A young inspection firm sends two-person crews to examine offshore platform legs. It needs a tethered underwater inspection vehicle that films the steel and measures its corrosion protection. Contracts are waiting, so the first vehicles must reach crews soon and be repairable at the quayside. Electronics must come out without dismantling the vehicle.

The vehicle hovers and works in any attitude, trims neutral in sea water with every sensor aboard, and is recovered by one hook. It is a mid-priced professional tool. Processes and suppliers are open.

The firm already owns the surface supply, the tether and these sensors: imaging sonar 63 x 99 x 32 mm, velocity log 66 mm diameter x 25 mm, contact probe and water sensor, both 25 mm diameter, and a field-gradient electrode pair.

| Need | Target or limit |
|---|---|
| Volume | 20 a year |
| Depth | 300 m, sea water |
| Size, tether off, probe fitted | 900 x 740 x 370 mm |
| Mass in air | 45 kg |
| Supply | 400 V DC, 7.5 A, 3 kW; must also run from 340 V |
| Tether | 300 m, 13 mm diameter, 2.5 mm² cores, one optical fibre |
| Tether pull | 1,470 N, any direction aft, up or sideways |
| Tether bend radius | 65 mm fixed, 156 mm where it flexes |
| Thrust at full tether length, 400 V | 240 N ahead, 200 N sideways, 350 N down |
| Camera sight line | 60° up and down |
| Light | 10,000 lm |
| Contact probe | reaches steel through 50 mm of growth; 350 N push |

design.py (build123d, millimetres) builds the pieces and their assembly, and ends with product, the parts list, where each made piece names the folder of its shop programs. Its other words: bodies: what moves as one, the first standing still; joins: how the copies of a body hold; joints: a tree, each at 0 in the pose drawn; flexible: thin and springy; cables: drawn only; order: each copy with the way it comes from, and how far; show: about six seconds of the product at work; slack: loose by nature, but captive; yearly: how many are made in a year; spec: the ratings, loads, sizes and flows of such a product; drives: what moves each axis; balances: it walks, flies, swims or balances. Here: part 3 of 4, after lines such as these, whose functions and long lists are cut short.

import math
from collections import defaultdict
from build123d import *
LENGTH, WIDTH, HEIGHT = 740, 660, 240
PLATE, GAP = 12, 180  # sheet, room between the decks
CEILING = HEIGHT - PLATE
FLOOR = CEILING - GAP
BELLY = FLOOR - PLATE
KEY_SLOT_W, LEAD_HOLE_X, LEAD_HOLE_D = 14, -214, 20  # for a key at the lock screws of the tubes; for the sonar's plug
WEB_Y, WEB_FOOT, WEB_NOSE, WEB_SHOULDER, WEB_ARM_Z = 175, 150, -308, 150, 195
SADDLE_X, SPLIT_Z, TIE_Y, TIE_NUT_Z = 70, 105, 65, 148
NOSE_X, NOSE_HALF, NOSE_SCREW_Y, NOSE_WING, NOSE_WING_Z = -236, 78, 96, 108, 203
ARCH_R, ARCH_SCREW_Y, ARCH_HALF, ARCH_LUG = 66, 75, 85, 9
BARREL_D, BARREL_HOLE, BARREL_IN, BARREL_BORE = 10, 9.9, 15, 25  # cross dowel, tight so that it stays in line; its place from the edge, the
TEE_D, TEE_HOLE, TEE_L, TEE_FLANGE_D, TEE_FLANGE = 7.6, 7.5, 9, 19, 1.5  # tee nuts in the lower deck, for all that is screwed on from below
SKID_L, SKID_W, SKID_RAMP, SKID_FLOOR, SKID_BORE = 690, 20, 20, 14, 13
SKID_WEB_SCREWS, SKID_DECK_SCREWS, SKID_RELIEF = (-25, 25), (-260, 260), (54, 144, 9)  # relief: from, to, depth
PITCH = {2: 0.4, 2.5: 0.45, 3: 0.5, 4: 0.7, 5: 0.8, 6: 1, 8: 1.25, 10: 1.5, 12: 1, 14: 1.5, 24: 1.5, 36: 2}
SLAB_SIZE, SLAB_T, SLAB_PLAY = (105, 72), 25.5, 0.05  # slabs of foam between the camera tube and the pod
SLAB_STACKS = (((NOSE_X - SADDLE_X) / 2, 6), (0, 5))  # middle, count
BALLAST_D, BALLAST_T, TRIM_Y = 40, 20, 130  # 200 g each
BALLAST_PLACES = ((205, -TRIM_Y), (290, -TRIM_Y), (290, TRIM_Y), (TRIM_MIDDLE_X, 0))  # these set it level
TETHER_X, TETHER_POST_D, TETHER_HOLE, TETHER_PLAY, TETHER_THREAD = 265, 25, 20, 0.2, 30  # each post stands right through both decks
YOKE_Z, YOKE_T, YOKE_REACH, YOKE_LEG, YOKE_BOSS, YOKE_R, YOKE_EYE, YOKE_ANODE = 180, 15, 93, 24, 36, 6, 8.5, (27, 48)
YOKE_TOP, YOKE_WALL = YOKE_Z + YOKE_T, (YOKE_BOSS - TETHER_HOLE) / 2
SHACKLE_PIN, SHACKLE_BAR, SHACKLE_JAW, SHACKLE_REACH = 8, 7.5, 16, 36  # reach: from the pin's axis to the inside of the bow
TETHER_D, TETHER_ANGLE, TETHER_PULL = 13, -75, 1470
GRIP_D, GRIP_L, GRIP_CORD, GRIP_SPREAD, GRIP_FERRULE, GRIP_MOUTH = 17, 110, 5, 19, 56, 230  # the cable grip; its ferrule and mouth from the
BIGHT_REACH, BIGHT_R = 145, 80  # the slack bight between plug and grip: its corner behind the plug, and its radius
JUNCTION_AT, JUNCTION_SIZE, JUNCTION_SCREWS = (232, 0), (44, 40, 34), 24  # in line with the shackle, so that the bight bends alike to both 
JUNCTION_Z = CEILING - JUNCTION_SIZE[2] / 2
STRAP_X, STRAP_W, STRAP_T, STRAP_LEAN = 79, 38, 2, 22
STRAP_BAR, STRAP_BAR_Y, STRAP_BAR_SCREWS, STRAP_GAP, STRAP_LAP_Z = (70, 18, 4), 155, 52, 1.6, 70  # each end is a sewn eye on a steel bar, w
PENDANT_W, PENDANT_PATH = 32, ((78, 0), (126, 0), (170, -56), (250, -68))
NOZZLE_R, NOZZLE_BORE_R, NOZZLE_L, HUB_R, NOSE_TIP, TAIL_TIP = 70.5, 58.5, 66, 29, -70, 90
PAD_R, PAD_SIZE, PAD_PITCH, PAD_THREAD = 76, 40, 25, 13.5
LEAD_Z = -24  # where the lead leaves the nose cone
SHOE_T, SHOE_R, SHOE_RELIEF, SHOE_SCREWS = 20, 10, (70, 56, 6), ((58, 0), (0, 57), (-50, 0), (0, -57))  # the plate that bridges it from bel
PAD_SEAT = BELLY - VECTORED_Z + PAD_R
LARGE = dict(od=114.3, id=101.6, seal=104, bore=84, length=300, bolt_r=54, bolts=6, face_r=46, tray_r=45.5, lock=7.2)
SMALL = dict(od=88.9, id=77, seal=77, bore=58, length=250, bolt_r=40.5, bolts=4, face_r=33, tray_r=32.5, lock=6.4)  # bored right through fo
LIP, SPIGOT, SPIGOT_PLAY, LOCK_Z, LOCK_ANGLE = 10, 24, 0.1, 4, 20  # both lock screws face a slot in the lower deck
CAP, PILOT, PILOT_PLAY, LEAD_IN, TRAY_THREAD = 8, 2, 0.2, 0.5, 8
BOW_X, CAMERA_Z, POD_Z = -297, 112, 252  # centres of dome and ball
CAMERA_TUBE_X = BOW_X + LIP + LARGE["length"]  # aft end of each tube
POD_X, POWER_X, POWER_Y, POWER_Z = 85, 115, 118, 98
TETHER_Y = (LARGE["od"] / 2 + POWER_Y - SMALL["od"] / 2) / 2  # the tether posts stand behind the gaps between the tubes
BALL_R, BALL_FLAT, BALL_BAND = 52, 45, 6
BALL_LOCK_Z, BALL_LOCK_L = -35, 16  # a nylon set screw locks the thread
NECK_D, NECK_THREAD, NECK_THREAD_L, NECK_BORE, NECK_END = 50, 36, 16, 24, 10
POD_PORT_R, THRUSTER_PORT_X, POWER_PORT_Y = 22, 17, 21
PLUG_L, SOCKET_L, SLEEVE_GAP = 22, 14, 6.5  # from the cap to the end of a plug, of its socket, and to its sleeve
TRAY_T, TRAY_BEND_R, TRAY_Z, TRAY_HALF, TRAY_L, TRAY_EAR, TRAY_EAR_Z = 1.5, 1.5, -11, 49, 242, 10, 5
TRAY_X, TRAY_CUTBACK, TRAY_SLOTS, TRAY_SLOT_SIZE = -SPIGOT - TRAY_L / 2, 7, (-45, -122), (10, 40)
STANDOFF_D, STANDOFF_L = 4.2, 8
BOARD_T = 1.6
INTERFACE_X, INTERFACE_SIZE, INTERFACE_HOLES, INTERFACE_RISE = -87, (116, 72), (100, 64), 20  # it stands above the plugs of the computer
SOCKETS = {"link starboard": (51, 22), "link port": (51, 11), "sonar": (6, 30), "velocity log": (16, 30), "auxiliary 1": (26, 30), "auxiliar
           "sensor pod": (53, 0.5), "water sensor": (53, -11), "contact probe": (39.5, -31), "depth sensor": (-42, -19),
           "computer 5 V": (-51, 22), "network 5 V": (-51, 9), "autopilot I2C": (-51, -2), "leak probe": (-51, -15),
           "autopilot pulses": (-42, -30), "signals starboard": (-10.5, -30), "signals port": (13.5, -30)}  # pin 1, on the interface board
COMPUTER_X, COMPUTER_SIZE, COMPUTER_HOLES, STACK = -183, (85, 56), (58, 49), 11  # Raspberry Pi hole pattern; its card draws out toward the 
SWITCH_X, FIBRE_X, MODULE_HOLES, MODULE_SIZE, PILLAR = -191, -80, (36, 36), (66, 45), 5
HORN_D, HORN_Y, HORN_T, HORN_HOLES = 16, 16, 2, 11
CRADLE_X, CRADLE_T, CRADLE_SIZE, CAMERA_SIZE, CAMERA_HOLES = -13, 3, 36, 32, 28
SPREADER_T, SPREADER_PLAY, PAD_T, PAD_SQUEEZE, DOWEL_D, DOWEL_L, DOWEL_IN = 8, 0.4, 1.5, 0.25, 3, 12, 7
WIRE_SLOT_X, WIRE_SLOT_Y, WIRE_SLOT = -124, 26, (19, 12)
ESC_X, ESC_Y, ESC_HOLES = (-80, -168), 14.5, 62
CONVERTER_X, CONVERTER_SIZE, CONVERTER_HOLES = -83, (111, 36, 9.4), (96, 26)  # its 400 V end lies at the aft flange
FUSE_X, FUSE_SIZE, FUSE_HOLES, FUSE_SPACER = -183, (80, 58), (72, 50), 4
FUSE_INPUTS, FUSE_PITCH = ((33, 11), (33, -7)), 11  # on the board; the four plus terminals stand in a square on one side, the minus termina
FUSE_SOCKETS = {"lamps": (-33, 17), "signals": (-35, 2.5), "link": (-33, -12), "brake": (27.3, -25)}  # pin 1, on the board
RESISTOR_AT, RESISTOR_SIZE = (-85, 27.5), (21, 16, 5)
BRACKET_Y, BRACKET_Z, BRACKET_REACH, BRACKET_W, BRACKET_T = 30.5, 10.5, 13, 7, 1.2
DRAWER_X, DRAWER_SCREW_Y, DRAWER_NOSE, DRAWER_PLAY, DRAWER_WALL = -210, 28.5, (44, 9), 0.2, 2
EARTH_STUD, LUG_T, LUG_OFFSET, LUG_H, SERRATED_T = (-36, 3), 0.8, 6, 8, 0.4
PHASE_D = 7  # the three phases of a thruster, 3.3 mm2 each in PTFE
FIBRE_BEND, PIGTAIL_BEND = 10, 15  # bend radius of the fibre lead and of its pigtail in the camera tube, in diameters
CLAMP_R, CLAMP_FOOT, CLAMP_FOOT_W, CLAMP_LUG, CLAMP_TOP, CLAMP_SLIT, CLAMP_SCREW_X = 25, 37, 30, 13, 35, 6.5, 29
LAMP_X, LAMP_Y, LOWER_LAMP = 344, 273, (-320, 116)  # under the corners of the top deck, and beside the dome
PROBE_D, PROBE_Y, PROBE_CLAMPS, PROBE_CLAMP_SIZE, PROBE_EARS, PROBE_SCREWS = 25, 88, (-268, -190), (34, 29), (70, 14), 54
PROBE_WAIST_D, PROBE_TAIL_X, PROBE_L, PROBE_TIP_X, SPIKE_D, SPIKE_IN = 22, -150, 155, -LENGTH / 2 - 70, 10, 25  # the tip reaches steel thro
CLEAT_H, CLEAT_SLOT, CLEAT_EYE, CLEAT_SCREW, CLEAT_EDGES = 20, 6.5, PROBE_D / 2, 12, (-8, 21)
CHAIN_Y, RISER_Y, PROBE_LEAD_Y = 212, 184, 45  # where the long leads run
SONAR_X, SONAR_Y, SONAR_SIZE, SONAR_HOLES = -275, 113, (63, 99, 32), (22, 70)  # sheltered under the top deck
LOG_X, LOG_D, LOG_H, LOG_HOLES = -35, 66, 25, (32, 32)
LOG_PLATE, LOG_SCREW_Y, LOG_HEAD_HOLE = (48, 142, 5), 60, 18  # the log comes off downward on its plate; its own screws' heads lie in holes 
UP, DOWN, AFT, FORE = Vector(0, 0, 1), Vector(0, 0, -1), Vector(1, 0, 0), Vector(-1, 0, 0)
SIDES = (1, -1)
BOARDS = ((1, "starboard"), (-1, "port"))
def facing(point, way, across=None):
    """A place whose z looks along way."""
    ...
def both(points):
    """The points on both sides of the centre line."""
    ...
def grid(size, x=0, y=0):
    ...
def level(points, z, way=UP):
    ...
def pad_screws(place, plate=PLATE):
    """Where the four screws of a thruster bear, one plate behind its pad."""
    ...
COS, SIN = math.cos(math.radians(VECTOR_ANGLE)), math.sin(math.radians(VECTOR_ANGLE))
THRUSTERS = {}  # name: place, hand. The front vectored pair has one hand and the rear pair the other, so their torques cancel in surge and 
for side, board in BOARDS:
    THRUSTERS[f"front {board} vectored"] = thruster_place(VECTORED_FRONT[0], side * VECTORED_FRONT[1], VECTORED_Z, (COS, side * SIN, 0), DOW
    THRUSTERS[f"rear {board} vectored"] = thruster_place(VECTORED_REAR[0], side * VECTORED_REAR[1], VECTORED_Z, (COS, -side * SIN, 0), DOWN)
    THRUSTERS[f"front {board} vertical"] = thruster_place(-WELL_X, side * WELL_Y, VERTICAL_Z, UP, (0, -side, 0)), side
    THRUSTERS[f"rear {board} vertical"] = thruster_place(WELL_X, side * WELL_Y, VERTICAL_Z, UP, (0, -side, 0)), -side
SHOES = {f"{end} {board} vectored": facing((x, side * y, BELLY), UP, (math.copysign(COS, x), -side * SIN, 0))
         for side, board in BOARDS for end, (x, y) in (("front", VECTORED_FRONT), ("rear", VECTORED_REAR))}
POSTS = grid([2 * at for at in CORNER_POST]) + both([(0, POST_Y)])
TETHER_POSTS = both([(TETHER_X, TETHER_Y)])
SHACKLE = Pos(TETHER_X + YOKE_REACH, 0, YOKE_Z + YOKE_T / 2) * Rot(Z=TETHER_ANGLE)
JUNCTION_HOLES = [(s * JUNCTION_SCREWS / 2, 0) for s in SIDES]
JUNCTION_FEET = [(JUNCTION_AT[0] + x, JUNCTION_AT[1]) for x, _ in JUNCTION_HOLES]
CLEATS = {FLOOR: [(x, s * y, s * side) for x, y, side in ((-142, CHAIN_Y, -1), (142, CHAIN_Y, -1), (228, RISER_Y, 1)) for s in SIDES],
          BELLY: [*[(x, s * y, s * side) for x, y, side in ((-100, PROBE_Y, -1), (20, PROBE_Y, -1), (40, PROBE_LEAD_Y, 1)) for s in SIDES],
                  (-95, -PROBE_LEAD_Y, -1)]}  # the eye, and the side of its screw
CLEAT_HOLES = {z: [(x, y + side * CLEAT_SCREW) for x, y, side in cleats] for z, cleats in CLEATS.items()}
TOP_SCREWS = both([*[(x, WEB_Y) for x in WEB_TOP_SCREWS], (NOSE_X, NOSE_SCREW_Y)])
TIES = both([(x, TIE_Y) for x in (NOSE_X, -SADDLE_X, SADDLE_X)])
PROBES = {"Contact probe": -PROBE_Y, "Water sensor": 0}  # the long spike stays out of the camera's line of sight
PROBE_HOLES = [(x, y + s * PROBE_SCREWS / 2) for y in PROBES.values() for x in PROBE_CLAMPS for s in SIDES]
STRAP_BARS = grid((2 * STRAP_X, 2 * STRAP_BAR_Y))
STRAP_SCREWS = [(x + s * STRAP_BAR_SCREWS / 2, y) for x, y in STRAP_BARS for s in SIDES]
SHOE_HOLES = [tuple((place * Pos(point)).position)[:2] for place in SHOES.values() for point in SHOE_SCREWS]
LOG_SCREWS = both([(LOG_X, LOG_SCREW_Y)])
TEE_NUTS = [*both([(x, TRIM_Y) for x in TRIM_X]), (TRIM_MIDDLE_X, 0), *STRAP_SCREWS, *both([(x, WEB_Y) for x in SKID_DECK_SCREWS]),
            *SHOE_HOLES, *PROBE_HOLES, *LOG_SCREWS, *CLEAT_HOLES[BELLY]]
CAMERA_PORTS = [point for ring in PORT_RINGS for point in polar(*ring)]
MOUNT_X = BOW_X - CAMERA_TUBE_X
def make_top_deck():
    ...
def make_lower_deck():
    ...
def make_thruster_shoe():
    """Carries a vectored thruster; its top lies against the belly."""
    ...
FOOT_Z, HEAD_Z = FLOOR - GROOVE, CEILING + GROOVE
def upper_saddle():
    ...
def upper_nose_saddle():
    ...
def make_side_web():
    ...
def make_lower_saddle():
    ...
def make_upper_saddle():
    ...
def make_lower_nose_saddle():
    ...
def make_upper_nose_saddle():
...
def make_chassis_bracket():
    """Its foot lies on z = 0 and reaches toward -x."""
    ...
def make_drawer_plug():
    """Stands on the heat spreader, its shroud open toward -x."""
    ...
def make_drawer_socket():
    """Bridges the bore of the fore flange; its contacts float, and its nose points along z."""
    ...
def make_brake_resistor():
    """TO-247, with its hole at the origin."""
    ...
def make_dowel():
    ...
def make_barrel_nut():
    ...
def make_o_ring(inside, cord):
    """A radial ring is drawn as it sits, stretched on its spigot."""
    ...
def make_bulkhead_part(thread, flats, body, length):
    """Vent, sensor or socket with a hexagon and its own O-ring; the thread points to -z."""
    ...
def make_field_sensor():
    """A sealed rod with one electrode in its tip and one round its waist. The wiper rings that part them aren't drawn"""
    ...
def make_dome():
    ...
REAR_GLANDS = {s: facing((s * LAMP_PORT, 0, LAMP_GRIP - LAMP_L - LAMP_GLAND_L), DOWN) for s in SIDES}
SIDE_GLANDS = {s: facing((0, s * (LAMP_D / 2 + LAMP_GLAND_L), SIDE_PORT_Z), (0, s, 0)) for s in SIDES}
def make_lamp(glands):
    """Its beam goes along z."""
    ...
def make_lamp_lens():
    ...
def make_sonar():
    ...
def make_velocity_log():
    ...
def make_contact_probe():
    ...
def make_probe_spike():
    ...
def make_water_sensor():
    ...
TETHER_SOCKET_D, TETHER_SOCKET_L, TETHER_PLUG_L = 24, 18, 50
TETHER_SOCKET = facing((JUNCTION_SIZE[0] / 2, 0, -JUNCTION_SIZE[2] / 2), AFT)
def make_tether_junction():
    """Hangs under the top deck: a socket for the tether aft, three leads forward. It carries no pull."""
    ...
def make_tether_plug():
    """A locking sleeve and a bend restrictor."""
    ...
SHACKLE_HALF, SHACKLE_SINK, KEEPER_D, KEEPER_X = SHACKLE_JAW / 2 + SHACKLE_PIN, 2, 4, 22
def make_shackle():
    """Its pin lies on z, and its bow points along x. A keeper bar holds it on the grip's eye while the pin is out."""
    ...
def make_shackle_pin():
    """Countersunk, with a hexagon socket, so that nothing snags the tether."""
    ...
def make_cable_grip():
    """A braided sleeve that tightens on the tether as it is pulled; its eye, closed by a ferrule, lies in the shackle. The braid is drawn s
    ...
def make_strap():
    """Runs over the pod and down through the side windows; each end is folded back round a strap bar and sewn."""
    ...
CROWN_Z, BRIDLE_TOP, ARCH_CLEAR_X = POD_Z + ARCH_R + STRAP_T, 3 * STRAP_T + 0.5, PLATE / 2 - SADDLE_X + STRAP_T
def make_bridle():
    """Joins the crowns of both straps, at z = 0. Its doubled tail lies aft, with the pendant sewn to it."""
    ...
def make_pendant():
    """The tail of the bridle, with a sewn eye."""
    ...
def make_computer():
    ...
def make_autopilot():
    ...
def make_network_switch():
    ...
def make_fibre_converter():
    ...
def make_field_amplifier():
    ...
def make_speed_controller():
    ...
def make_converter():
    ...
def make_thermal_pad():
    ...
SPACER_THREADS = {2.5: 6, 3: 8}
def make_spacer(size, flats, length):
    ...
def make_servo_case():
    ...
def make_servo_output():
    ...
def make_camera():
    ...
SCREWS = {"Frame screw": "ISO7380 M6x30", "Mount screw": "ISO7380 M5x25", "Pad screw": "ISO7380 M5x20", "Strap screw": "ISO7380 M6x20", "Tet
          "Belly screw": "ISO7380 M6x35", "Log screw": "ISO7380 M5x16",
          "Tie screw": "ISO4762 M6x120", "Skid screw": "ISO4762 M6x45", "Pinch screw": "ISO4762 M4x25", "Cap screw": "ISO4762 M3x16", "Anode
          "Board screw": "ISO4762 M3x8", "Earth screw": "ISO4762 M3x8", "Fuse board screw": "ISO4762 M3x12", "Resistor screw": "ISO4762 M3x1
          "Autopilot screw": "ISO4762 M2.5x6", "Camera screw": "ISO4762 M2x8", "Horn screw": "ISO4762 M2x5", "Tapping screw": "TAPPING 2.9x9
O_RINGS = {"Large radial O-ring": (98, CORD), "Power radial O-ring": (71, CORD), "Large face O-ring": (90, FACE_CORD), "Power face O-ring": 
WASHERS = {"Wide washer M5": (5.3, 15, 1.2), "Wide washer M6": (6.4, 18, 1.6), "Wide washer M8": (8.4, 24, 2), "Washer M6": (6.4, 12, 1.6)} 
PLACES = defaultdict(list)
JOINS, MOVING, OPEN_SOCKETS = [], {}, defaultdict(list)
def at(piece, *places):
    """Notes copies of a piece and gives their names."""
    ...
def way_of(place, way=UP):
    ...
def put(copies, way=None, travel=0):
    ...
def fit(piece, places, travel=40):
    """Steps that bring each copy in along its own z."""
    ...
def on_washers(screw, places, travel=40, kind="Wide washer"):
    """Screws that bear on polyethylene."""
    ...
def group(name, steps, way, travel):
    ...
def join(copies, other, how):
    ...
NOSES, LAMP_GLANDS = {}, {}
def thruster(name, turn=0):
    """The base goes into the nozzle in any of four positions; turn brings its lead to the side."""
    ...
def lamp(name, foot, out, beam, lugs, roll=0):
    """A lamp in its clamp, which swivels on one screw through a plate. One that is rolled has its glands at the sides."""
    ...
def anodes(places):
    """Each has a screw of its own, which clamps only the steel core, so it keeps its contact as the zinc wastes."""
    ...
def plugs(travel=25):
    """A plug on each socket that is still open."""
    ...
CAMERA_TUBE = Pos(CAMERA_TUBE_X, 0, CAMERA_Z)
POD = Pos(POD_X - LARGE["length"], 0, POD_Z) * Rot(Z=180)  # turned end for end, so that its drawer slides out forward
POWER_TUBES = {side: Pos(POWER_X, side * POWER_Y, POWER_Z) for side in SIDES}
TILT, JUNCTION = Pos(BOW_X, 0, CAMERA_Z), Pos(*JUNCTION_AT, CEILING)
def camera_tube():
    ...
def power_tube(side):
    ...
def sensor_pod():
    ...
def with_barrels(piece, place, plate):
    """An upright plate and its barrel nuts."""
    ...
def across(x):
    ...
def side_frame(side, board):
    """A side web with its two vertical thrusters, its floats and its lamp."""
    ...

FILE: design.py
def cleats(z):
    """On the floor or under the belly, each on a screw into a tee nut."""
    out = UP if z == FLOOR else DOWN
    places = [facing((x, y, z), out.cross(Vector(0, side, 0)), (0, side, 0)) for x, y, side in CLEATS[z]]
    return put(at("Cable cleat", *places), out, 20) + on_washers("Belly screw", level(CLEAT_HOLES[z], z + out.Z * CLEAT_H, out), kind="Washer")


def tether_anchor():
    """The yoke lies above the camera tube's drawer."""
    yoke = Pos(TETHER_X, 0, YOKE_Z)
    steps = put(at("Tether post", *level(TETHER_POSTS, 0)), UP, 40) + on_washers("Tether screw", level(TETHER_POSTS, BELLY, DOWN))
    steps += group("yoke", put(at("Tether yoke", yoke)) + anodes([yoke * seat for seat in level(both([YOKE_ANODE]), 0, DOWN)]), UP, 100)
    steps += fit("Yoke screw", [yoke * seat * Pos(0, 0, -TETHER_PLAY / 2) for seat in YOKE_LOCKS], 15) + fit("Tether sleeve", level(TETHER_POSTS, YOKE_TOP), 60)
    return steps + fit("Stern float", [facing((TETHER_X, s * TETHER_Y, YOKE_TOP), UP, (s, 0, 0)) for s in SIDES], 100)


def lower_deck_fittings():
    lower_deck = at("Lower deck", Pos(0, 0, BELLY))
    steps = put(lower_deck)
    for points, z, way in ((TEE_NUTS, FLOOR, UP), (CLEAT_HOLES[FLOOR], BELLY, DOWN)):
        steps += put(join(at("Tee nut", *level(points, z, way)), lower_deck[0], "press"), way, 15)
    steps += cleats(FLOOR) + put(at("Thruster shoe", *SHOES.values()), DOWN, 20) + on_washers("Belly screw", level(SHOE_HOLES, BELLY - SHOE_T, DOWN))
    for side, board in BOARDS:
        for name in (f"front {board} vectored", f"rear {board} vectored"):
            steps += thruster(name, -side * 90) + on_washers("Pad screw", pad_screws(THRUSTERS[name][0], SHOE_T - PAD_SEAT))
        steps += lamp(f"{board} lower", (LOWER_LAMP[0], side * LOWER_LAMP[1], FLOOR), UP, FORE, (0, -side, 0))
    steps += fit("Corner post", level(POSTS[:4], FOOT_Z)) + fit("Side post", level(POSTS[4:], FOOT_Z)) + on_washers("Frame screw", level(POSTS, BELLY, DOWN))
    return steps + tether_anchor()


def tubes_in_saddles():
    steps = put(at("Lower saddle", across(-SADDLE_X), across(SADDLE_X)) + at("Lower nose saddle", across(NOSE_X)), UP, 20)
    steps += camera_tube() + plugs(60) + power_tube(1) + power_tube(-1) + plugs()
    for name, piece, x, plate in (("fore", "Upper saddle", -SADDLE_X, upper_saddle()), ("aft", "Upper saddle", SADDLE_X, upper_saddle()), ("nose", "Upper nose saddle", NOSE_X, upper_nose_saddle())):
        steps += group(f"{name} saddle", with_barrels(piece, across(x), plate), UP, 150)
    for middle, count in SLAB_STACKS:
        slabs = at("Float slab", *[Pos(0, 0, (CAMERA_Z + POD_Z) / 2) * across(middle + (k - count / 2) * SLAB_T) for k in range(count)])
        steps += group(f"float of {count} slabs", put(slabs[:1]) + [put(join([slab], last, "glue"), AFT, 20)[0] for last, slab in zip(slabs, slabs[1:])], UP, 100)
    return steps + on_washers("Tie screw", level(TIES, BELLY, DOWN), 125)


def top_side():
    steps = put(at("Top deck", Pos(0, 0, CEILING))) + put(at("Sonar", Pos(SONAR_X, SONAR_Y, CEILING)), DOWN, 20) + on_washers("Mount screw", level(grid(SONAR_HOLES, SONAR_X, SONAR_Y), HEIGHT))
    for side, board in BOARDS:
        for name, beam in (("upper", FORE), ("aft", AFT)):
            steps += lamp(f"{board} {name}", (beam.X * LAMP_X, side * LAMP_Y, CEILING), DOWN, beam, (0, -side, 0))
    steps += put(at("Tether junction", JUNCTION), DOWN, 20) + on_washers("Mount screw", level(JUNCTION_FEET, HEIGHT))
    steps = group("top deck", steps, UP, 120) + on_washers("Frame screw", level(POSTS + TOP_SCREWS, HEIGHT), kind="Washer") + on_washers("Tether screw", level(TETHER_POSTS, HEIGHT))
    arches = at("Pod arch", *[Pos(0, 0, POD_Z) * across(s * SADDLE_X) for s in SIDES])
    return steps + sensor_pod() + put(arches, UP, 70) + on_washers("Frame screw", level(grid((2 * SADDLE_X, 2 * ARCH_SCREW_Y)), POD_Z + ARCH_LUG), kind="Washer") + plugs()


def lifting_gear():
    """Straps, bridle and pendant come sewn together, and are put in one after the other here"""
    straps, bridle = at("Strap", Pos(-STRAP_X, 0, 0), Pos(STRAP_X, 0, 0)), at("Bridle", Pos(0, 0, CROWN_Z))
    pendant = at("Pendant", Pos(0, 0, CROWN_Z + BRIDLE_TOP))
    join(straps + pendant, bridle[0], "sew")
    steps = [{"put": straps, "in_place": "threaded"}, {"put": bridle, "in_place": "threaded"}, *put(pendant, UP, 30)]
    bar_z = BELLY - STRAP_GAP - STRAP_BAR[2]
    for x, y in STRAP_BARS:
        steps += put(at("Strap bar", Pos(x, y, bar_z)), AFT if x > 0 else FORE, STRAP_BAR[0])
    for side in SIDES:
        steps += put(at("Washer M6", *level([(x, y) for x, y in STRAP_SCREWS if y * side > 0], BELLY, DOWN)), (0, -side, 0), 20)
    return steps + fit("Strap screw", level(STRAP_SCREWS, bar_z, DOWN), 25)


def skids_and_trim():
    steps = put(at("Skid", *[facing((0, side * WEB_Y, 0), (0, -1, 0), AFT) for side in SIDES]), DOWN, 20)
    for screw, places in (("Skid screw", SKID_WEB_SCREWS), ("Frame screw", SKID_DECK_SCREWS)):
        steps += on_washers(screw, level(both([(x, WEB_Y) for x in places]), BELLY - SKID_FLOOR, DOWN), 70, "Washer")
    return steps + put(at("Ballast", *level(BALLAST_PLACES, BELLY)), DOWN, 20) + fit("Frame screw", level(BALLAST_PLACES, BELLY - BALLAST_T, DOWN))


def belly_sensors():
    """They and the cleats of their leads are screwed on from below, so they come off the finished vehicle."""
    steps, plate_z = [], BELLY - LOG_PLATE[2]
    for piece, y in PROBES.items():
        place = facing((PROBE_TAIL_X, y, BELLY - PROBE_D / 2), FORE)
        steps += put(at(piece, place) + (at("Probe spike", place) if piece == "Contact probe" else []), DOWN, 20)
        steps += put(at("Probe clamp", *[Pos(0, y, BELLY) * across(x) for x in PROBE_CLAMPS]), DOWN, 35)
    steps += on_washers("Frame screw", level(PROBE_HOLES, BELLY - PROBE_EARS[1], DOWN), kind="Washer")
    log = put(at("Velocity log", Pos(LOG_X, 0, plate_z))) + fit("Log plate", [Pos(LOG_X, 0, plate_z)]) + on_washers("Log screw", level(grid(LOG_HOLES, LOG_X), BELLY))
    return steps + group("velocity log", log, DOWN, 20) + on_washers("Strap screw", level(LOG_SCREWS, plate_z, DOWN)) + cleats(BELLY)

def tether_end():
    """The pull goes from the cable grip through the shackle into the yoke; a slack tail goes on to the plug."""
    shackle, grip = at("Shackle", SHACKLE), at("Cable grip", SHACKLE)
    pin = fit("Shackle pin", [SHACKLE * facing((0, 0, -SHACKLE_HALF), DOWN)])
    MOVING["shackle"] = dict(copies=shackle + grip + pin[0]["put"])
    linked = put(shackle) + [{"put": join(grip, shackle[0], "linked"), "in_place": "threaded"}]
    return fit("Tether plug", [JUNCTION * TETHER_SOCKET], 25) + group("shackle", linked, way_of(SHACKLE, AFT), 40) + pin


# Stainless screws go into aluminium with jointing compound; each housing and the tether yoke have their own zinc anodes
ORDER = lower_deck_fittings() + tubes_in_saddles() + side_frame(*BOARDS[0]) + side_frame(*BOARDS[1]) + top_side() + lifting_gear() + skids_and_trim() + belly_sensors() + tether_end()


# ================================================================ wiring
# 400 V, 7.5 A from the surface unit, whose fuse, current limit, stop button and ground fault relay cut it and so all drives:
#     tether > its plug > junction > one plugged lead to each power tube > converter. Each lead's earth core goes to studs on the heat spreader and
#     the aft flange, and serrated washers under the lock and cap screws carry it on to the tube, the fore flange and both caps.
#     The tether is 300 m long at most, with cores of 2.5 mm2: 4.1 ohm there and back. At 7.5 A it loses 31 V and delivers 2770 W,
#     which at 96% is 55 A a side. Both limits below lie under that, so no command reaches the surface unit's limit; on a shorter tether both are set higher.
# 24 V from each converter, whose own limit is set to 54 A (7.3 A at the surface) > fuse board, with its shunt > four 50 A speed controllers,
#     each with its own overcurrent cut-off > sockets, plugs and three-phase leads to the two vectored and two vertical thrusters of that side.
#     The autopilot reads each side's whole current and its volts, ramps and scales that side's four throttles to stay under 50 A (6.7 A at the
#     surface), and sets neutral if the link is lost. For a supply of only 340 V the two limits are set to 45 A and 42 A.
#     Should a converter reach its limit, its speed controllers back off at 18 V, so the computer and the link stay up.
# 24 V, 3 A fuse on each fuse board > brake resistor > chopper, on above 27.7 V and off under 26.6 V.
# 24 V, 5 A from each fuse board > that side's four lamps: one lead of the plug to the three at the bow in a chain, the other to the one aft.
# 24 V, 5 A from each fuse board > link lead > interface board (either side can feed it) > sonar, velocity log and two auxiliary sockets.
# 12 V, 1 A from the interface board > sensor pod, water sensor. Each of these six outlets has its own socket and resettable fuse.
# 5 V, 3 A from the interface board > autopilot, computer, camera (by USB), tilt servo. 5 V, 1 A > switch, fibre converter.
# Signals: fibre > fibre converter > switch > computer, sonar, velocity log, pod. USB: camera, water sensor, auxiliary sockets > computer.
#     Autopilot > interface board > link leads > speed controllers and lamp dimming; autopilot > servo;
#     depth sensor, contact probe (buffered), currents and leak probes (two bared wire ends on the floor of each tube) > interface board > autopilot.
# A lead of several cores, or a pair inside a tube, is drawn as one cable
CABLES = []


def lead(d, points, finish="black rubber", place=Pos(), bend=3.1, moving=0, on="camera"):
    """A cable along corner points, bent to so many diameters; its first points may ride on a moving body."""
    points = [(place * Pos(Vector(p))).position for p in points]
    ways = [(b - a).normalized() for a, b in zip(points, points[1:])]
    stations = [(points[0], ways[0])]
    for corner, before, after in zip(points[1:], ways, ways[1:]):
        reach = bend * d * math.tan(math.radians(before.get_angle(after)) / 2)
        if (corner - before * reach - stations[-1][0]).dot(before) > 1:
            stations.append((corner - before * reach, before))
        stations.append((corner + after * reach, after))
    if (points[-1] - stations[-1][0]).dot(ways[-1]) < 1:
        stations.pop()
    stations.append((points[-1], ways[-1]))
    CABLES.append({"d": d, "finish": finish, "through": [[on if k < moving else "frame", [round(v, 2) for v in p], [round(v, 3) for v in w]] for k, (p, w) in enumerate(stations)]})


def stub(place, point, way, length):
    """Where a lead leaves a unit, and its first corner."""
    return [(place * Pos(Vector(point) + Vector(way) * k)).position for k in (0, length)]


def from_junction(y, length):
    return stub(JUNCTION, (-JUNCTION_SIZE[0] / 2, y, -JUNCTION_SIZE[2] / 2), FORE, length)


PLUG_X, SOCKET_X = LIP + CAP + PLUG_L, LIP - PILOT  # from the end of a tube to the end of a plug, and to the inner end of its socket


def wire_side(side, board):
    def mirrored(*points):
        return [(x, side * y, z) for x, y, z in points]

    aft, fore, cleat_z = POWER_X + PLUG_X, POWER_X - SMALL["length"] - PLUG_X, FLOOR + CLEAT_EYE
    inboard, outboard = POWER_Y - THRUSTER_PORT_X, POWER_Y + THRUSTER_PORT_X
    for kind, reach, corners in (("front {} vectored", 95, [(-222, inboard, POWER_Z), (fore, inboard, POWER_Z)]),
                                 ("front {} vertical", 16, [(-205, 180, POWER_Z), (-205, outboard, POWER_Z), (fore, outboard, POWER_Z)]),
                                 ("rear {} vectored", 35, [(213, inboard, POWER_Z), (aft, inboard, POWER_Z)]),
                                 ("rear {} vertical", 16, [(186, 180, POWER_Z), (186, outboard, POWER_Z), (aft, outboard, POWER_Z)])):
        lead(9, [*stub(NOSES[kind.format(board)], (HUB_R + 3, 0, LEAD_Z), AFT, reach), *mirrored(*corners)])
    high, low, (link_y, link_z) = POWER_Z + POWER_PORT_Y, POWER_Z - POWER_PORT_Y, CAMERA_PORTS[7 if side > 0 else 2]
    lead(6, [*from_junction(side * 12, 20), *mirrored((190, 48, 160), (190, 66, low), (190, POWER_Y, low), (aft, POWER_Y, low))])
    lead(6, [*mirrored((aft, POWER_Y, high), (176, POWER_Y, high)), (176, link_y, CAMERA_Z + link_z), (CAMERA_TUBE_X + PLUG_X, link_y, CAMERA_Z + link_z)])

    def port(name, s, length=15):
        return stub(LAMP_GLANDS[f"{board} {name}"][s], (0, 0, 0), UP, length)

    lead(4.5, [*mirrored((fore, POWER_Y - 2.5, low), (-200, POWER_Y - 2.5, low)), *port("lower", -side)[::-1]])
    lead(4.5, [*port("lower", side), *mirrored((-251, 108, 150), (-270, 150, 184)), *port("upward", -1)[::-1]])
    lead(4.5, [*port("upward", 1, 5), *port("upper", -side)[::-1]])
    along = [(fore, POWER_Y + 2.5, low), (-192, POWER_Y + 2.5, low), (-192, RISER_Y, cleat_z), (-160, CHAIN_Y, cleat_z), (160, CHAIN_Y, cleat_z), (192, RISER_Y, cleat_z), (250, RISER_Y, cleat_z)]
    lead(4.5, [*mirrored(*along, (250, RISER_Y, 150), (273, 225, CEILING - CLAMP_FOOT)), *port("aft", side)[::-1]])


def wire_power_tube(origin):
    def inside(d, points, finish="black"):
        lead(d, points, f"{finish} rubber", origin)

    def on_board(x, y, height):
        return FUSE_X + x, -y, -SPREADER_T / 2 - FUSE_SPACER - BOARD_T - height

    link, supply, fore_cap = (SOCKET_X, 0, POWER_PORT_Y), (SOCKET_X, 0, -POWER_PORT_Y), -SMALL["length"] - SOCKET_X
    socket_x, plug_x, esc_half, converter_half = SPIGOT - SMALL["length"] - 10, DRAWER_X + 4, ESC_HOLES / 2 - 5, CONVERTER_SIZE[0] / 2
    barrel = (EARTH_STUD[0], EARTH_STUD[1] + LUG_OFFSET, SPREADER_T / 2 + SERRATED_T + LUG_H)
    inside(4, [supply, (-2, 0, -POWER_PORT_Y), (-16, 0, -9), (CONVERTER_X + converter_half, 0, -9)], "orange")
    inside(2, [supply, (0, 0, -POWER_PORT_Y), (-14, barrel[1], 22), (*barrel[:2], 22), barrel], "green")
    inside(2, [(-SPIGOT - SERRATED_T - LUG_H, LUG_OFFSET, SMALL["tray_r"]), (*barrel[:2], SMALL["tray_r"]), barrel], "green")
    for s, colour, terminal in zip(SIDES, ("red", "black"), FUSE_INPUTS):
        inside(PHASE_D, [(SOCKET_X, s * THRUSTER_PORT_X, 0), (-2, s * THRUSTER_PORT_X, 0), (-22, s * THRUSTER_PORT_X, 11), (ESC_X[0] + esc_half, s * THRUSTER_PORT_X, 11)])
        inside(PHASE_D, [(fore_cap, s * THRUSTER_PORT_X, 0), (socket_x, s * THRUSTER_PORT_X, BRACKET_Z)])
        inside(PHASE_D, [(x, s * 20.5, BRACKET_Z) for x in (plug_x, ESC_X[1] - esc_half)])
        inside(5, [(CONVERTER_X - converter_half + 6, -terminal[1], -13.4), (CONVERTER_X - converter_half + 1, -terminal[1], -18), on_board(*terminal, 8)], colour)
        for esc_x, toward, z in zip(ESC_X, SIDES, (-24, -20)):
            for pole, y, core in ((1, WIRE_SLOT_Y - 3.5, "red"), (-1, WIRE_SLOT_Y + 0.5, "black")):
                start, slot = on_board(-toward * FUSE_PITCH / 2, (pole - s / 2) * FUSE_PITCH, 7), WIRE_SLOT_X + 5 * toward
                inside(3.5, [start, (start[0] + 3, start[1], -26), (-160, s * y, z), (slot, s * y, z), (slot, s * y, 12), (esc_x - toward * esc_half, s * (y - 2), 12)], core)
        for x in ESC_X:
            inside(2, [link, (-8, s * 4, POWER_PORT_Y), (-45, s * 4, 26), (x + 20, s * 6, 26), (x, s * 9, 16)], "white")
    inside(3, [(fore_cap, 0, -POWER_PORT_Y), (fore_cap + 8, 0, -POWER_PORT_Y), (socket_x - 8, 0, BRACKET_Z), (socket_x, 0, BRACKET_Z)])
    lamps, signals, link_out, brake = (on_board(*FUSE_SOCKETS[name], 9) for name in ("lamps", "signals", "link", "brake"))
    inside(2.5, [(plug_x, 0, BRACKET_Z), (plug_x + 8, 0, 21), (WIRE_SLOT_X, -WIRE_SLOT_Y + 3, 21), (WIRE_SLOT_X, -WIRE_SLOT_Y + 3, -27), (lamps[0] + 8, lamps[1], -27), lamps])
    for end, y, finish in ((link_out, 10, "red"), (signals, -6, "white")):
        inside(2.5, [link, (-2, 0, POWER_PORT_Y), (-16, y, -23), (-50, y, -31), (end[0] + 8, y, -31), end], finish)
    inside(2.5, [(RESISTOR_AT[0] - 15.5, RESISTOR_AT[1], -7), (-112, 32, -13), (brake[0] + 8, 30, -14), (*brake[:2], -10)], "red")
    inside(1.5, [link, (-4, 0, POWER_PORT_Y), (-18, 0, -25), (-30, 0, -26), (-45, 0, 1 - SMALL["id"] / 2)], "white")


def wire_centre():
    def into_cap(port, *corners):
        y, z = CAMERA_PORTS[port]
        return [*corners[:-1], (corners[-1], y, CAMERA_Z + z), (CAMERA_TUBE_X + PLUG_X, y, CAMERA_Z + z)]

    def from_belly(port, y, rise_x, *corners):
        lead(6, into_cap(port, *corners, (rise_x - 45, y, under), (rise_x, CAMERA_PORTS[port][0], under), rise_x))

    under, sonar_z, log_r = BELLY - PROBE_D / 2, CEILING - SONAR_SIZE[2] / 2, LOG_D / 2 * COS
    rise, plug_end = JUNCTION_Z - SHACKLE.position.Z, (JUNCTION * TETHER_SOCKET * Pos(0, 0, TETHER_PLUG_L)).position
    in_grip = [(500, 0, 0), (GRIP_MOUTH - 20, 0, 0), (GRIP_MOUTH - 70, 0, rise)]
    lead(TETHER_D, [*[(SHACKLE * Pos(point)).position for point in in_grip], plug_end + AFT * BIGHT_REACH, plug_end], "yellow rubber", bend=BIGHT_R / TETHER_D, moving=2, on="shackle")
    lead(6, into_cap(9, *from_junction(0, 36), 118), bend=FIBRE_BEND)
    from_belly(6, PROBE_Y, 125, (SONAR_X + SONAR_SIZE[0] / 2, 135, sonar_z), (-220, 135, sonar_z), (LEAD_HOLE_X, PROBE_Y, 150), (LEAD_HOLE_X, PROBE_Y, under))
    from_belly(5, PROBE_LEAD_Y, 145, (LOG_X + log_r, log_r, under), (LOG_X + PROBE_LEAD_Y, PROBE_LEAD_Y, under))
    from_belly(4, -PROBE_LEAD_Y, 145, (PROBE_TAIL_X, 0, under), (-133, 0, under), (-120, -PROBE_LEAD_Y, under))
    from_belly(3, -PROBE_Y, 125, (PROBE_TAIL_X, -PROBE_Y, under))
    lead(6, into_cap(10, (POD_X + PLUG_X, 0, POD_Z - POD_PORT_R), (150, 0, POD_Z - POD_PORT_R), 150))
    eye_x, eye_z = PENDANT_PATH[-1][0] + 10, CROWN_Z + BRIDLE_TOP + PENDANT_PATH[-1][1] + 7
    lead(6, [(eye_x, 0, eye_z), (315, -21, HEIGHT + 10), (366, -68, HEIGHT + 4), (500, -225, HEIGHT + 4)], "black fabric", bend=8)  # the recovery rope, tied to the pendant

    # In the pod, with x from its fore end; the lead of the aft cap has a loop, so that the cap can be drawn off and the lead parted at a plug behind it, which isn't drawn
    fore_x, aft_x, cap_end = INTERFACE_X + 52, INTERFACE_X - 53, -LARGE["length"]
    lead(3, [(cap_end - SOCKET_X, 0, -POD_PORT_R), (cap_end + 4, 0, -POD_PORT_R), (cap_end + 20, 0, 4), (-200, -17, 30), (-100, -17, 30), (-100, 6, 30), (aft_x, 6, 30), (aft_x, 6, 7)], place=POD)
    lead(3, [(LIP + NECK_TIP - NECK_END, 0, 0), (0, 0, 0), (-15, 0, 20), (fore_x, 0, 20), (fore_x, 0, 7)], place=POD)
    lead(1.5, [(fore_x, -8, 7), (fore_x, -8, 16), (-18, -8, 16), (-18, -8, -35), (-60, 0, 1 - LARGE["id"] / 2)], "white rubber", POD)


def wire_camera_tube():
    board_z = TRAY_Z + STANDOFF_L + INTERFACE_RISE + BOARD_T

    def inside(d, points, finish="black", **more):
        lead(d, points, f"{finish} rubber", CAMERA_TUBE, **more)

    def from_port(port, corner_x=-2):
        return [(x, *CAMERA_PORTS[port]) for x in (SOCKET_X, corner_x)]

    def socket(name):
        """Down onto a socket of the interface board."""
        x, y = SOCKETS[name]
        return [(INTERFACE_X + x, y, board_z + height) for height in (15, 7)]

    for port, name, finish in ((7, "link starboard", "red"), (2, "link port", "red"), (7, "signals starboard", "white"), (2, "signals port", "white"), (1, "auxiliary 1", "red"),
                               (8, "auxiliary 2", "red"), (6, "sonar", "red"), (5, "velocity log", "red"), (4, "water sensor", "red"), (10, "sensor pod", "red"),
                               (3, "contact probe", "black"), (11, "depth sensor", "black")):
        above, end = socket(name)
        inside(2.5, [*from_port(port), (-20, 0.6 * above[1], above[2]), above, end], finish)
    ports_x, switch_x, fibre_x = COMPUTER_X + 53.5, SWITCH_X + 31, FIBRE_X - 32
    for port, x, y, z in ((1, -20, 1, 3), (8, -20, 1, 9), (4, -30, 19, 3)):
        inside(2.5, [*from_port(port), (x, y, z), (ports_x, y, z)])
    inside(2, [*from_port(9, -10), (-29, 0, -22), (FIBRE_X + 33, 0, -22)], "yellow", bend=PIGTAIL_BEND)
    for port, y in ((5, -14), (6, 14), (10, -8)):
        inside(3, [*from_port(port), (-22, y, -33), (-135, y, -33), (switch_x, y, -21)], "blue")
    inside(3, [(fibre_x, 0, -23), (-140, 0, -23), (switch_x, 0, -20)], "blue")
    inside(3, [(switch_x, 8, -20), (TRAY_SLOTS[1], 8, -20), (TRAY_SLOTS[1], 8, -6), (-100, -18, 6), (ports_x, -18, 6)], "blue")
    above, end = socket("network 5 V")
    for y, last in ((12, (switch_x, 12, -19)), (-6, (fibre_x, -6, -21))):
        inside(2, [end, above, (-130, y, above[2]), (-26, y, above[2]), (-26, y, 0), (TRAY_SLOTS[0], y, 0), (TRAY_SLOTS[0], y, -33), (-128, y, -33), last], "red")
    for name, (x, y, z), finish in (("computer 5 V", (27, 10, 17), "red"), ("autopilot I2C", (27, -4, 17), "black"), ("autopilot pulses", (18, -21, 21), "white")):
        above, end = socket(name)
        inside(2.5, [end, above, (COMPUTER_X + x, y, above[2]), (COMPUTER_X + x, y, z)], finish)
    above, end = socket("leak probe")
    inside(1.5, [end, above, (-24, -15, above[2]), (-20, -15, -35), (-70, 0, 1 - LARGE["id"] / 2)], "white")
    for z, core in ((-1.3, "brown"), (0, "red"), (1.3, "orange")):
        inside(1.2, [(MOUNT_X + 17, -9, z), (MOUNT_X + 35, -9, z), (-250, -12, 25 + z), (COMPUTER_X - 15, -21, 25 + z), (COMPUTER_X - 5 + 2 * z, -21, 20)], core)
    inside(2.5, [(MOUNT_X - 19, -16, 0), (MOUNT_X - 19, -26, 0), (MOUNT_X + 15, -30, 0), (-245, -32, 8), (-215, -39, 8), (-112, -39, 8), (-100, 19, 9), (ports_x, 19, 9)], moving=2)


for side, board in BOARDS:
    wire_side(side, board)
    wire_power_tube(POWER_TUBES[side])
wire_centre()
wire_camera_tube()


def copies(piece, shape=None):
    shape = shape or (make_screw(SCREWS[piece]) if piece in SCREWS else ring_of(*WASHERS[piece]) if piece in WASHERS else make_o_ring(*O_RINGS[piece]))
    return [place * shape for place in PLACES[piece]]


if __name__ == "__main__":
    assembly = Compound(children=[
        *copies("Lower deck", make_lower_deck()),  # Lower deck
        *copies("Sonar", make_sonar()),  # Sonar
        *copies("Velocity log", make_velocity_log()),  # Velocity log
        *copies("Log plate", make_log_plate()),  # Log plate
        *copies("Water sensor", make_water_sensor()),  # Water sensor
        *copies("Contact probe", make_contact_probe()),  # Contact probe
        *copies("Probe spike", make_probe_spike()),  # Probe spike
        *copies("Probe clamp", make_probe_clamp()),  # Probe clamp
        *copies("Ballast", make_ballast()),  # Ballast
        *copies("Tee nut", make_tee_nut()),  # Tee nut
        *copies("Thruster shoe", make_thruster_shoe()),  # Thruster shoe
        *copies("Thruster nozzle", make_thruster_nozzle()),  # Thruster nozzle
        *copies("Thruster base", make_thruster_base()),  # Thruster base
        *copies("Thruster nose", make_thruster_nose()),  # Thruster nose
        *copies("Thruster stator", make_thruster_stator()),  # Thruster stator
        *copies("Thruster bush", make_thruster_bush()),  # Thruster bush
        *copies("Thruster rotor", make_thruster_rotor()),  # Thruster rotor
        *copies("Thruster collar", make_thruster_collar()),  # Thruster collar
        *copies("Right propeller", make_right_propeller()),  # Right propeller
        *copies("Left propeller", make_left_propeller()),  # Left propeller
        *copies("Corner post", make_post()),  # Corner post
        *copies("Side post", make_post()),  # Side post
        *copies("Tether post", make_tether_post()),  # Tether post
        *copies("Tether yoke", make_tether_yoke()),  # Tether yoke
        *copies("Tether sleeve", make_tether_sleeve()),  # Tether sleeve
        *copies("Stern float", make_stern_float()),  # Stern float
        *copies("Cable cleat", make_cable_cleat()),  # Cable cleat
        *copies("Tether junction", make_tether_junction()),  # Tether junction
        *copies("Tether plug", make_tether_plug()),  # Tether plug
        *copies("Shackle", make_shackle()),  # Shackle
        *copies("Shackle pin", make_shackle_pin()),  # Shackle pin
        *copies("Cable grip", make_cable_grip()),  # Cable grip
        *copies("Lamp clamp", make_lamp_clamp()),  # Lamp clamp
        *copies("Lamp", make_lamp(REAR_GLANDS)),  # Lamp
        *copies("Upward lamp", make_lamp(SIDE_GLANDS)),  # Upward lamp
        *copies("Lamp lens", make_lamp_lens()),  # Lamp lens
        *copies("Lower saddle", make_lower_saddle()),  # Lower saddle
        *copies("Lower nose saddle", make_lower_nose_saddle()),  # Lower nose saddle
        *copies("Large flange", make_large_flange()),  # Large flange
        *copies("Tray", make_tray()),  # Tray
        *copies("Tray ring", make_tray_ring()),  # Tray ring
        *copies("Board standoff", ring_of(3, STANDOFF_D, STANDOFF_L)),  # Board standoff
        *copies("Computer standoff", ring_of(2.5, STANDOFF_D, STANDOFF_L)),  # Computer standoff
        *copies("Network switch", make_network_switch()),  # Network switch
        *copies("Fibre converter", make_fibre_converter()),  # Fibre converter
        *copies("Camera mount", make_camera_mount()),  # Camera mount
        *copies("Servo output", make_servo_output()),  # Servo output
        *copies("Servo case", make_servo_case()),  # Servo case
        *copies("Camera cradle", make_camera_cradle()),  # Camera cradle
        *copies("Camera", make_camera()),  # Camera
        *copies("Interface board", make_interface_board()),  # Interface board
        *copies("Computer", make_computer()),  # Computer
        *copies("Stack spacer", make_spacer(2.5, 4.5, STACK)),  # Stack spacer
        *copies("Board pillar", make_spacer(3, 5.5, INTERFACE_RISE)),  # Board pillar
        *copies("Autopilot", make_autopilot()),  # Autopilot
        *copies("Large tube", make_large_tube()),  # Large tube
        *copies("Dome", make_dome()),  # Dome
        *copies("Dome ring", make_dome_ring()),  # Dome ring
        *copies("Connector cap", make_connector_cap()),  # Connector cap
        *copies("Lead socket", make_bulkhead_part(10, 14, 12, SOCKET_L)),  # Lead socket
        *copies("Lead plug", make_plug(12, 16)),  # Lead plug
        *copies("Supply socket", make_bulkhead_part(10, 14, 12, SOCKET_L)),  # Supply socket
        *copies("Supply plug", make_plug(12, 16)),  # Supply plug
        *copies("Fibre socket", make_bulkhead_part(10, 14, 12, SOCKET_L)),  # Fibre socket
        *copies("Fibre plug", make_plug(12, 16)),  # Fibre plug
        *copies("Anode", make_anode()),  # Anode
        *copies("Anode core", make_anode_core()),  # Anode core
        *copies("Anode washer", ring_of(4.3, 8, SERRATED_T)),  # Anode washer
        *copies("Vent plug", make_bulkhead_part(10, 14, 12, 14)),  # Vent plug
        *copies("Depth sensor", make_bulkhead_part(10, 14, 10, 11)),  # Depth sensor
        *copies("Auxiliary socket", make_bulkhead_part(10, 14, 13, 26)),  # Auxiliary socket
        *copies("Power flange", make_power_flange()),  # Power flange
        *copies("Heat spreader", make_heat_spreader()),  # Heat spreader
        *copies("Dowel", make_dowel()),  # Dowel
        *copies("Chassis bracket", make_chassis_bracket()),  # Chassis bracket
        *copies("Drawer plug", make_drawer_plug()),  # Drawer plug
        *copies("Drawer socket", make_drawer_socket()),  # Drawer socket
        *copies("Brake resistor", make_brake_resistor()),  # Brake resistor
        *copies("Speed controller", make_speed_controller()),  # Speed controller
        *copies("Converter", make_converter()),  # Converter
        *copies("Board spacer", ring_of(3.2, 6, FUSE_SPACER)),  # Board spacer
        *copies("Fuse board", make_fuse_board()),  # Fuse board
        *copies("Thermal pad", make_thermal_pad()),  # Thermal pad
        *copies("Power tube", make_power_tube()),  # Power tube
        *copies("Power cap", make_power_cap()),  # Power cap
        *copies("Thruster socket", make_bulkhead_part(14, 19, 14, SOCKET_L)),  # Thruster socket
        *copies("Thruster plug", make_plug(14, 19)),  # Thruster plug
        *copies("Serrated washer", ring_of(3.2, 6, SERRATED_T)),  # Serrated washer
        *copies("Earth lug", make_earth_lug()),  # Earth lug
        *copies("Large liner", make_liner(LARGE)),  # Large liner
        *copies("Power liner", make_liner(SMALL)),  # Power liner
        *copies("Upper saddle", make_upper_saddle()),  # Upper saddle
        *copies("Barrel nut", make_barrel_nut()),  # Barrel nut
        *copies("Upper nose saddle", make_upper_nose_saddle()),  # Upper nose saddle
        *copies("Side web", make_side_web()),  # Side web
        *copies("End float", make_end_float()),  # End float
        *copies("Middle float", make_middle_float()),  # Middle float
        *copies("Float slab", make_float_slab()),  # Float slab
        *copies("Float sleeve", make_float_sleeve()),  # Float sleeve
        *copies("Cheek float", make_cheek_float()),  # Cheek float
        *copies("Cheek sleeve", make_cheek_sleeve()),  # Cheek sleeve
        *copies("Top deck", make_top_deck()),  # Top deck
        *copies("Field amplifier", make_field_amplifier()),  # Field amplifier
        *copies("Nose cap", make_nose_cap()),  # Nose cap
        *copies("Field sensor", make_field_sensor()),  # Field sensor
        *copies("Pod cap", make_pod_cap()),  # Pod cap
        *copies("Ball", make_ball()),  # Ball
        *copies("Pod arch", make_pod_arch()),  # Pod arch
        *copies("Strap", make_strap()),  # Strap
        *copies("Strap bar", make_strap_bar()),  # Strap bar
        *copies("Bridle", make_bridle()),  # Bridle
        *copies("Pendant", make_pendant()),  # Pendant
        *copies("Skid", make_skid()),  # Skid
        *copies("Mount screw"),  # Mount screw
        *copies("Pad screw"),  # Pad screw
        *copies("Frame screw"),  # Frame screw
        *copies("Strap screw"),  # Strap screw
        *copies("Anode screw"),  # Anode screw
        *copies("Resistor screw"),  # Resistor screw
        *copies("Tether screw"),  # Tether screw
        *copies("Set screw", make_set_screw(4, BALL_LOCK_L)),  # Set screw
        *copies("Yoke screw", make_set_screw(5, YOKE_WALL)),  # Yoke screw
        *copies("Belly screw"),  # Belly screw
        *copies("Log screw"),  # Log screw
        *copies("Earth screw"),  # Earth screw
        *copies("Horn screw"),  # Horn screw
        *copies("Pinch screw"),  # Pinch screw
        *copies("Large radial O-ring"),  # Large radial O-ring
        *copies("Board screw"),  # Board screw
        *copies("Tapping screw"),  # Tapping screw
        *copies("Servo screw"),  # Servo screw
        *copies("Camera screw"),  # Camera screw
        *copies("Autopilot screw"),  # Autopilot screw
        *copies("Lock screw"),  # Lock screw
        *copies("Large face O-ring"),  # Large face O-ring
        *copies("Cap screw"),  # Cap screw
        *copies("Power radial O-ring"),  # Power radial O-ring
        *copies("Fuse board screw"),  # Fuse board screw
        *copies("Power face O-ring"),  # Power face O-ring
        *copies("Tie screw"),  # Tie screw
        *copies("Skid screw"),  # Skid screw
        *copies("Wide washer M5"),  # Wide washer M5
        *copies("Wide washer M6"),  # Wide washer M6
        *copies("Wide washer M8"),  # Wide washer M8
        *copies("Washer M6"),  # Washer M6
    ])


def made(folder, material, finish, **more):
    return {"folder": folder, "material": material, "finish": finish, **more}


def bought(name, material, finish, grams, *threads):
    return {"bought": name, "material": material, "finish": finish, "grams": grams, **({"threads": list(threads)} if threads else {})}


def thread(size, place, depth, male=False):
    """A thread that runs from a place down its z."""
    ends = [[round(v, 3) for v in (place * Pos(0, 0, z)).position] for z in (0, -depth)]
    return {"male": male, "d": size, "pitch": PITCH[size], "from": ends[0], "to": ends[1]}


YELLOW, BLACK, ORANGE, GREEN = "#ecdf0c plastic", "#1b1d1c plastic", "#e8801a plastic", "#1d6b3a plastic"
ANODISED, ALUMINIUM, ACETAL, STAINLESS = "black anodised", "aluminium 6061-T6", "acetal (POM)", "stainless steel 316"
THRUSTER = "T500 thruster, flooded sensorless brushless motor 24 V 43 A 1000 W"
SERVO, LAMP = "digital micro servo 5 V 0.15 N m with metal gears and potentiometer", "subsea LED lamp 24 V 15 W 1500 lm"
PROBE = "cathodic protection contact probe, Ag/AgCl, with stainless spike"
ANODE = "zinc sleeve anode 12 x 22, cast on a stainless tube for M4"
M10, M14 = (thread(size, Pos(), CAP + PILOT, male=True) for size in (10, 14))
SLEEVE_SEATS = {size: thread(size, Pos(0, 0, SOCKET_L), SOCKET_L - 6, male=True) for size in (12, 14)}
SLEEVES = {size: thread(size, Pos(0, 0, SOCKET_L), SOCKET_L - SLEEVE_GAP) for size in (12, 14)}
LEADS = {"Lead": "12 poles, 2 of them 5 A", "Supply": "3 poles 600 V 10 A", "Fibre": "one single-mode fibre"}
PILLARS = [thread(3, place, PILLAR + BOARD_T) for place in level(grid(MODULE_HOLES), 0, DOWN)]

product = {
    "name": "Tethered underwater inspection ROV",
    "yearly": 20,
    "pieces": {
        "Top deck": made("top_deck", "HDPE", YELLOW),
        "Lower deck": made("lower_deck", "HDPE", YELLOW),
        **{name: made(name.lower().replace(" ", "_"), "HDPE", BLACK) for name in
           ("Side web", "Lower saddle", "Upper saddle", "Lower nose saddle", "Upper nose saddle", "Pod arch", "Skid", "Thruster shoe")},
        "Corner post": made("post", ACETAL, BLACK),
        "Side post": made("post", ACETAL, YELLOW),
        **{name: made(name.lower().replace(" ", "_"), ACETAL, BLACK) for name in
           ("Tether sleeve", "Float sleeve", "Cheek sleeve", "Lamp clamp", "Probe clamp", "Cable cleat", "Log plate")},
        **{name: made(name.lower().replace(" ", "_"), "foam", BLACK) for name in ("End float", "Middle float", "Cheek float", "Stern float", "Float slab")},
        "Ballast": made("ballast", STAINLESS, STAINLESS),
        "Strap bar": made("strap_bar", STAINLESS, STAINLESS),
        **{name: made(name.lower().replace(" ", "_"), ALUMINIUM, ANODISED) for name in
           ("Tether post", "Tether yoke", "Large tube", "Power tube", "Large flange", "Power flange", "Connector cap", "Pod cap", "Power cap", "Dome ring")},
        "Nose cap": made("nose_cap", ALUMINIUM, ANODISED, threads=[thread(NECK_THREAD, Pos(0, 0, NECK_TIP), NECK_THREAD_L - NECK_RELIEF_L, male=True)]),
        "Ball": made("ball", "HDPE", "#f1efdc plastic", threads=[thread(NECK_THREAD, facing((0, 0, -BALL_FLAT), DOWN), BALL_THREAD_L)]),
        "Tray": made("tray", "aluminium 5052-H32", "aluminium"),
        "Heat spreader": made("heat_spreader", ALUMINIUM, "aluminium"),
        **{name: made(name.lower().replace(" ", "_"), "PETG", BLACK) for name in ("Tray ring", "Camera mount", "Camera cradle")},
        "Interface board": made("interface_board", "FR4", GREEN),
        "Fuse board": made("fuse_board", "FR4", GREEN),
        "Thruster nozzle": bought(THRUSTER, "PC", BLACK, 290, *[thread(5, s * Pos(0, 0, -PLATE), PAD_THREAD) for s in pad_screws(Pos())]),
        "Thruster base": bought(THRUSTER, "PC", BLACK, 90),
        "Thruster nose": bought(THRUSTER, "PC", BLACK, 130),
        "Thruster stator": bought(THRUSTER, "copper", "copper", 280),
        "Thruster bush": bought(THRUSTER, ACETAL, "white plastic", 1),

        "Thruster rotor": bought(THRUSTER, STAINLESS, STAINLESS, 270),
        "Thruster collar": bought(THRUSTER, STAINLESS, STAINLESS, 8),
        "Right propeller": bought(THRUSTER, "PC", "#3a4238 plastic", 55),
        "Left propeller": bought(THRUSTER, "PC", "#3a4238 plastic", 55),
        "Servo case": bought(SERVO, "PA6", BLACK, 12),
        "Servo output": bought(SERVO, ALUMINIUM, "aluminium", 2, *[thread(2, facing((0, HORN_Y + HORN_T, s * HORN_HOLES / 2), (0, 1, 0)), HORN_T) for s in SIDES]),
        "Camera": bought("low-light USB camera 1080p 110 deg 5 V 1 W", "PC", BLACK, 17, *[thread(2, p, 7) for p in level(grid((CAMERA_HOLES, CAMERA_HOLES)), 0, DOWN)]),
        "Dome": bought("acrylic dome window, 4 inch series", "acrylic", "clear", 82),
        "Lamp": bought(LAMP, ALUMINIUM, ANODISED, 112),
        "Upward lamp": bought(LAMP, ALUMINIUM, ANODISED, 112),
        "Lamp lens": bought(LAMP, "PC", "#fbfbe8 plastic", 3),
        "Sonar": bought("multibeam imaging sonar 720 kHz 24 V 5 W", ALUMINIUM, ANODISED, 380, *[thread(5, p, PAD_THREAD) for p in level(grid(SONAR_HOLES), 0)]),
        "Velocity log": bought("Doppler velocity log 24 V 4 W", ALUMINIUM, ANODISED, 170, *[thread(5, p, PAD_THREAD) for p in level(grid(LOG_HOLES), 0)]),
        "Contact probe": bought(PROBE, ACETAL, BLACK, 100),
        "Probe spike": bought(PROBE, STAINLESS, STAINLESS, 90),
        "Water sensor": bought("conductivity, temperature and depth sensor 12 V", ACETAL, BLACK, 110),
        "Field sensor": bought("electric field gradient electrode pair, M10 bulkhead", ACETAL, "#f1efdc plastic", 35, M10),
        "Depth sensor": bought("pressure and temperature sensor 30 bar, M10 bulkhead with O-ring", ALUMINIUM, "red paint", 12, M10),
        # Each plug is moulded to its own lead. The O-ring under each hexagon belongs to its unit and isn't drawn
        **{f"{kind} socket": bought(f"subsea bulkhead socket M10 with O-ring, {poles}", ALUMINIUM, "red paint", 9, M10, SLEEVE_SEATS[12]) for kind, poles in LEADS.items()},
        **{f"{kind} plug": bought(f"subsea plug with locking sleeve, {poles}", ACETAL, BLACK, 6, SLEEVES[12]) for kind, poles in LEADS.items()},
        "Thruster socket": bought("subsea bulkhead socket M14 with O-ring, 3 poles 50 A", ALUMINIUM, "red paint", 17, M14, SLEEVE_SEATS[14]),
        "Thruster plug": bought("subsea plug with locking sleeve, 3 poles 50 A", ACETAL, BLACK, 9, SLEEVES[14]),
        "Drawer plug": bought("blind-mate drawer connector, plug, 6 poles 50 A and 3 poles 5 A", "PBT-GF30", BLACK, 22),
        "Drawer socket": bought("blind-mate drawer connector, floating socket, 6 poles 50 A and 3 poles 5 A", "PBT-GF30", BLACK, 22),
        "Chassis bracket": bought("angle bracket 10 x 16.5 x 7 for M3", "mild steel S235", "zinc steel", 1.5),
        "Brake resistor": bought("thick-film power resistor TO-247, 2.7 ohm 100 W", "PBT-GF30", BLACK, 4),
        "Anode": bought(ANODE, "zinc", "zinc", 11.7),
        "Anode core": bought(ANODE, STAINLESS, STAINLESS, 4.4),
        "Anode washer": bought("serrated lock washer DIN 6798 M4, A4", STAINLESS, STAINLESS, 0.1),
        "Large liner": bought("self-adhesive EPDM strip 12 x 2, 365 long", "rubber EPDM", "black rubber", 10),
        "Power liner": bought("self-adhesive EPDM strip 12 x 2, 285 long", "rubber EPDM", "black rubber", 8),
        "Earth lug": bought("crimp ring terminal M3, bent 90 deg", "copper", "copper", 0.6),
        "Serrated washer": bought("serrated lock washer DIN 6798 M3, A4", STAINLESS, STAINLESS, 0.05),
        "Set screw": {"bought": f"ISO4026 M4x{BALL_LOCK_L}", "material": "PA6", "finish": "white plastic"},
        "Yoke screw": {"bought": f"ISO4026 M5x{YOKE_WALL:g}", "material": STAINLESS, "finish": STAINLESS},
        "Vent plug": bought("pressure relief vent plug M10 with O-ring", ALUMINIUM, "blue paint", 9, M10),
        "Auxiliary socket": bought("subsea socket M10, 8 pins, with O-ring and blanking cap", ALUMINIUM, ANODISED, 14, M10),
        "Tether junction": bought("moulded tether junction with hybrid socket, 3 poles 600 V and one fibre", "PA6", BLACK, 110,
                                  thread(TETHER_SOCKET_D, TETHER_SOCKET * Pos(0, 0, TETHER_SOCKET_L), TETHER_SOCKET_L, male=True), *[thread(5, p, PAD_THREAD) for p in level(JUNCTION_HOLES, 0)]),
        "Tether plug": bought("hybrid tether plug with locking sleeve and bend restrictor", ALUMINIUM, ANODISED, 45, thread(TETHER_SOCKET_D, Pos(0, 0, TETHER_SOCKET_L), TETHER_SOCKET_L - 3)),
        "Shackle": bought("forged D-shackle 8 mm with keeper bar, A4, working load 600 kg", STAINLESS, STAINLESS, 48, thread(SHACKLE_PIN, Pos(0, 0, SHACKLE_HALF), SHACKLE_PIN)),
        "Shackle pin": bought("countersunk shackle pin M8 with locking patch, A4", STAINLESS, STAINLESS, 13, thread(SHACKLE_PIN, Pos(0, 0, SHACKLE_PIN - 2 * SHACKLE_HALF), SHACKLE_PIN, male=True)),
        "Cable grip": {**bought("braided aramid cable grip with one eye of 200, for 13 mm cable, working load 300 kg", "fabric", YELLOW, 23), "flexible": True},
        "Strap": {**bought("polyester webbing lifting strap 38 mm with sewn eyes, 500 kg", "fabric", ORANGE, 70), "flexible": True},
        "Bridle": {**bought("polyester webbing bridle 25 mm, 500 kg", "fabric", BLACK, 25), "flexible": True},
        "Pendant": {**bought("polyester webbing pendant 32 mm with sewn eye", "fabric", ORANGE, 15), "flexible": True},
        "Computer": bought("Raspberry Pi 4 computer 5 V 6 W", "FR4", GREEN, 46),
        "Autopilot": bought("autopilot board with gyroscope, accelerometer and compass 5 V 1 W", "FR4", "#1c3f8a plastic", 25),
        "Network switch": bought("gigabit Ethernet switch board 5 V 2 W", "FR4", GREEN, 25, *PILLARS),
        "Fibre converter": bought("gigabit fibre media converter board 5 V 2 W", "FR4", GREEN, 40, *PILLARS),
        "Field amplifier": bought("field gradient amplifier and logger board 12 V 2 W", "FR4", GREEN, 90),
        "Speed controller": bought("brushless speed controller 36 V 50 A with overcurrent and undervoltage cut-off", ALUMINIUM, "#1c3f8a plastic", 40),
        "Converter": bought("isolated DC-DC bus converter 400 V to 24 V 1500 W with adjustable current limit", ALUMINIUM, "aluminium", 140),
        "Thermal pad": bought("self-adhesive thermal gap pad 1.5 mm with glass cloth face, 3 W/mK", "silicone", "#9db4c8 plastic", 6),
        "Barrel nut": bought("barrel nut M6, 10 x 12, A4", STAINLESS, STAINLESS, 5, thread(6, facing((0, BARREL_D / 2, 0), (0, 1, 0)), BARREL_D)),
        "Tee nut": bought("pronged tee nut M6 x 9, A4", STAINLESS, STAINLESS, 4, thread(6, Pos(0, 0, TEE_FLANGE), TEE_FLANGE + TEE_L)),
        **{name: bought(f"hexagon spacer M{size} x {length}, male and female", "brass C360", "brass", grams, thread(size, Pos(), 6, male=True), thread(size, Pos(0, 0, length), SPACER_THREADS[size]))
           for name, size, length, grams in (("Stack spacer", 2.5, STACK, 1.3), ("Board pillar", 3, INTERFACE_RISE, 4))},
        "Board spacer": bought("round spacer 3.2 x 6 x 4", "PA6", "white plastic", 0.1),
        "Board standoff": {"bought": "STANDOFF M3x8"},
        "Computer standoff": {"bought": "STANDOFF M2.5x8"},
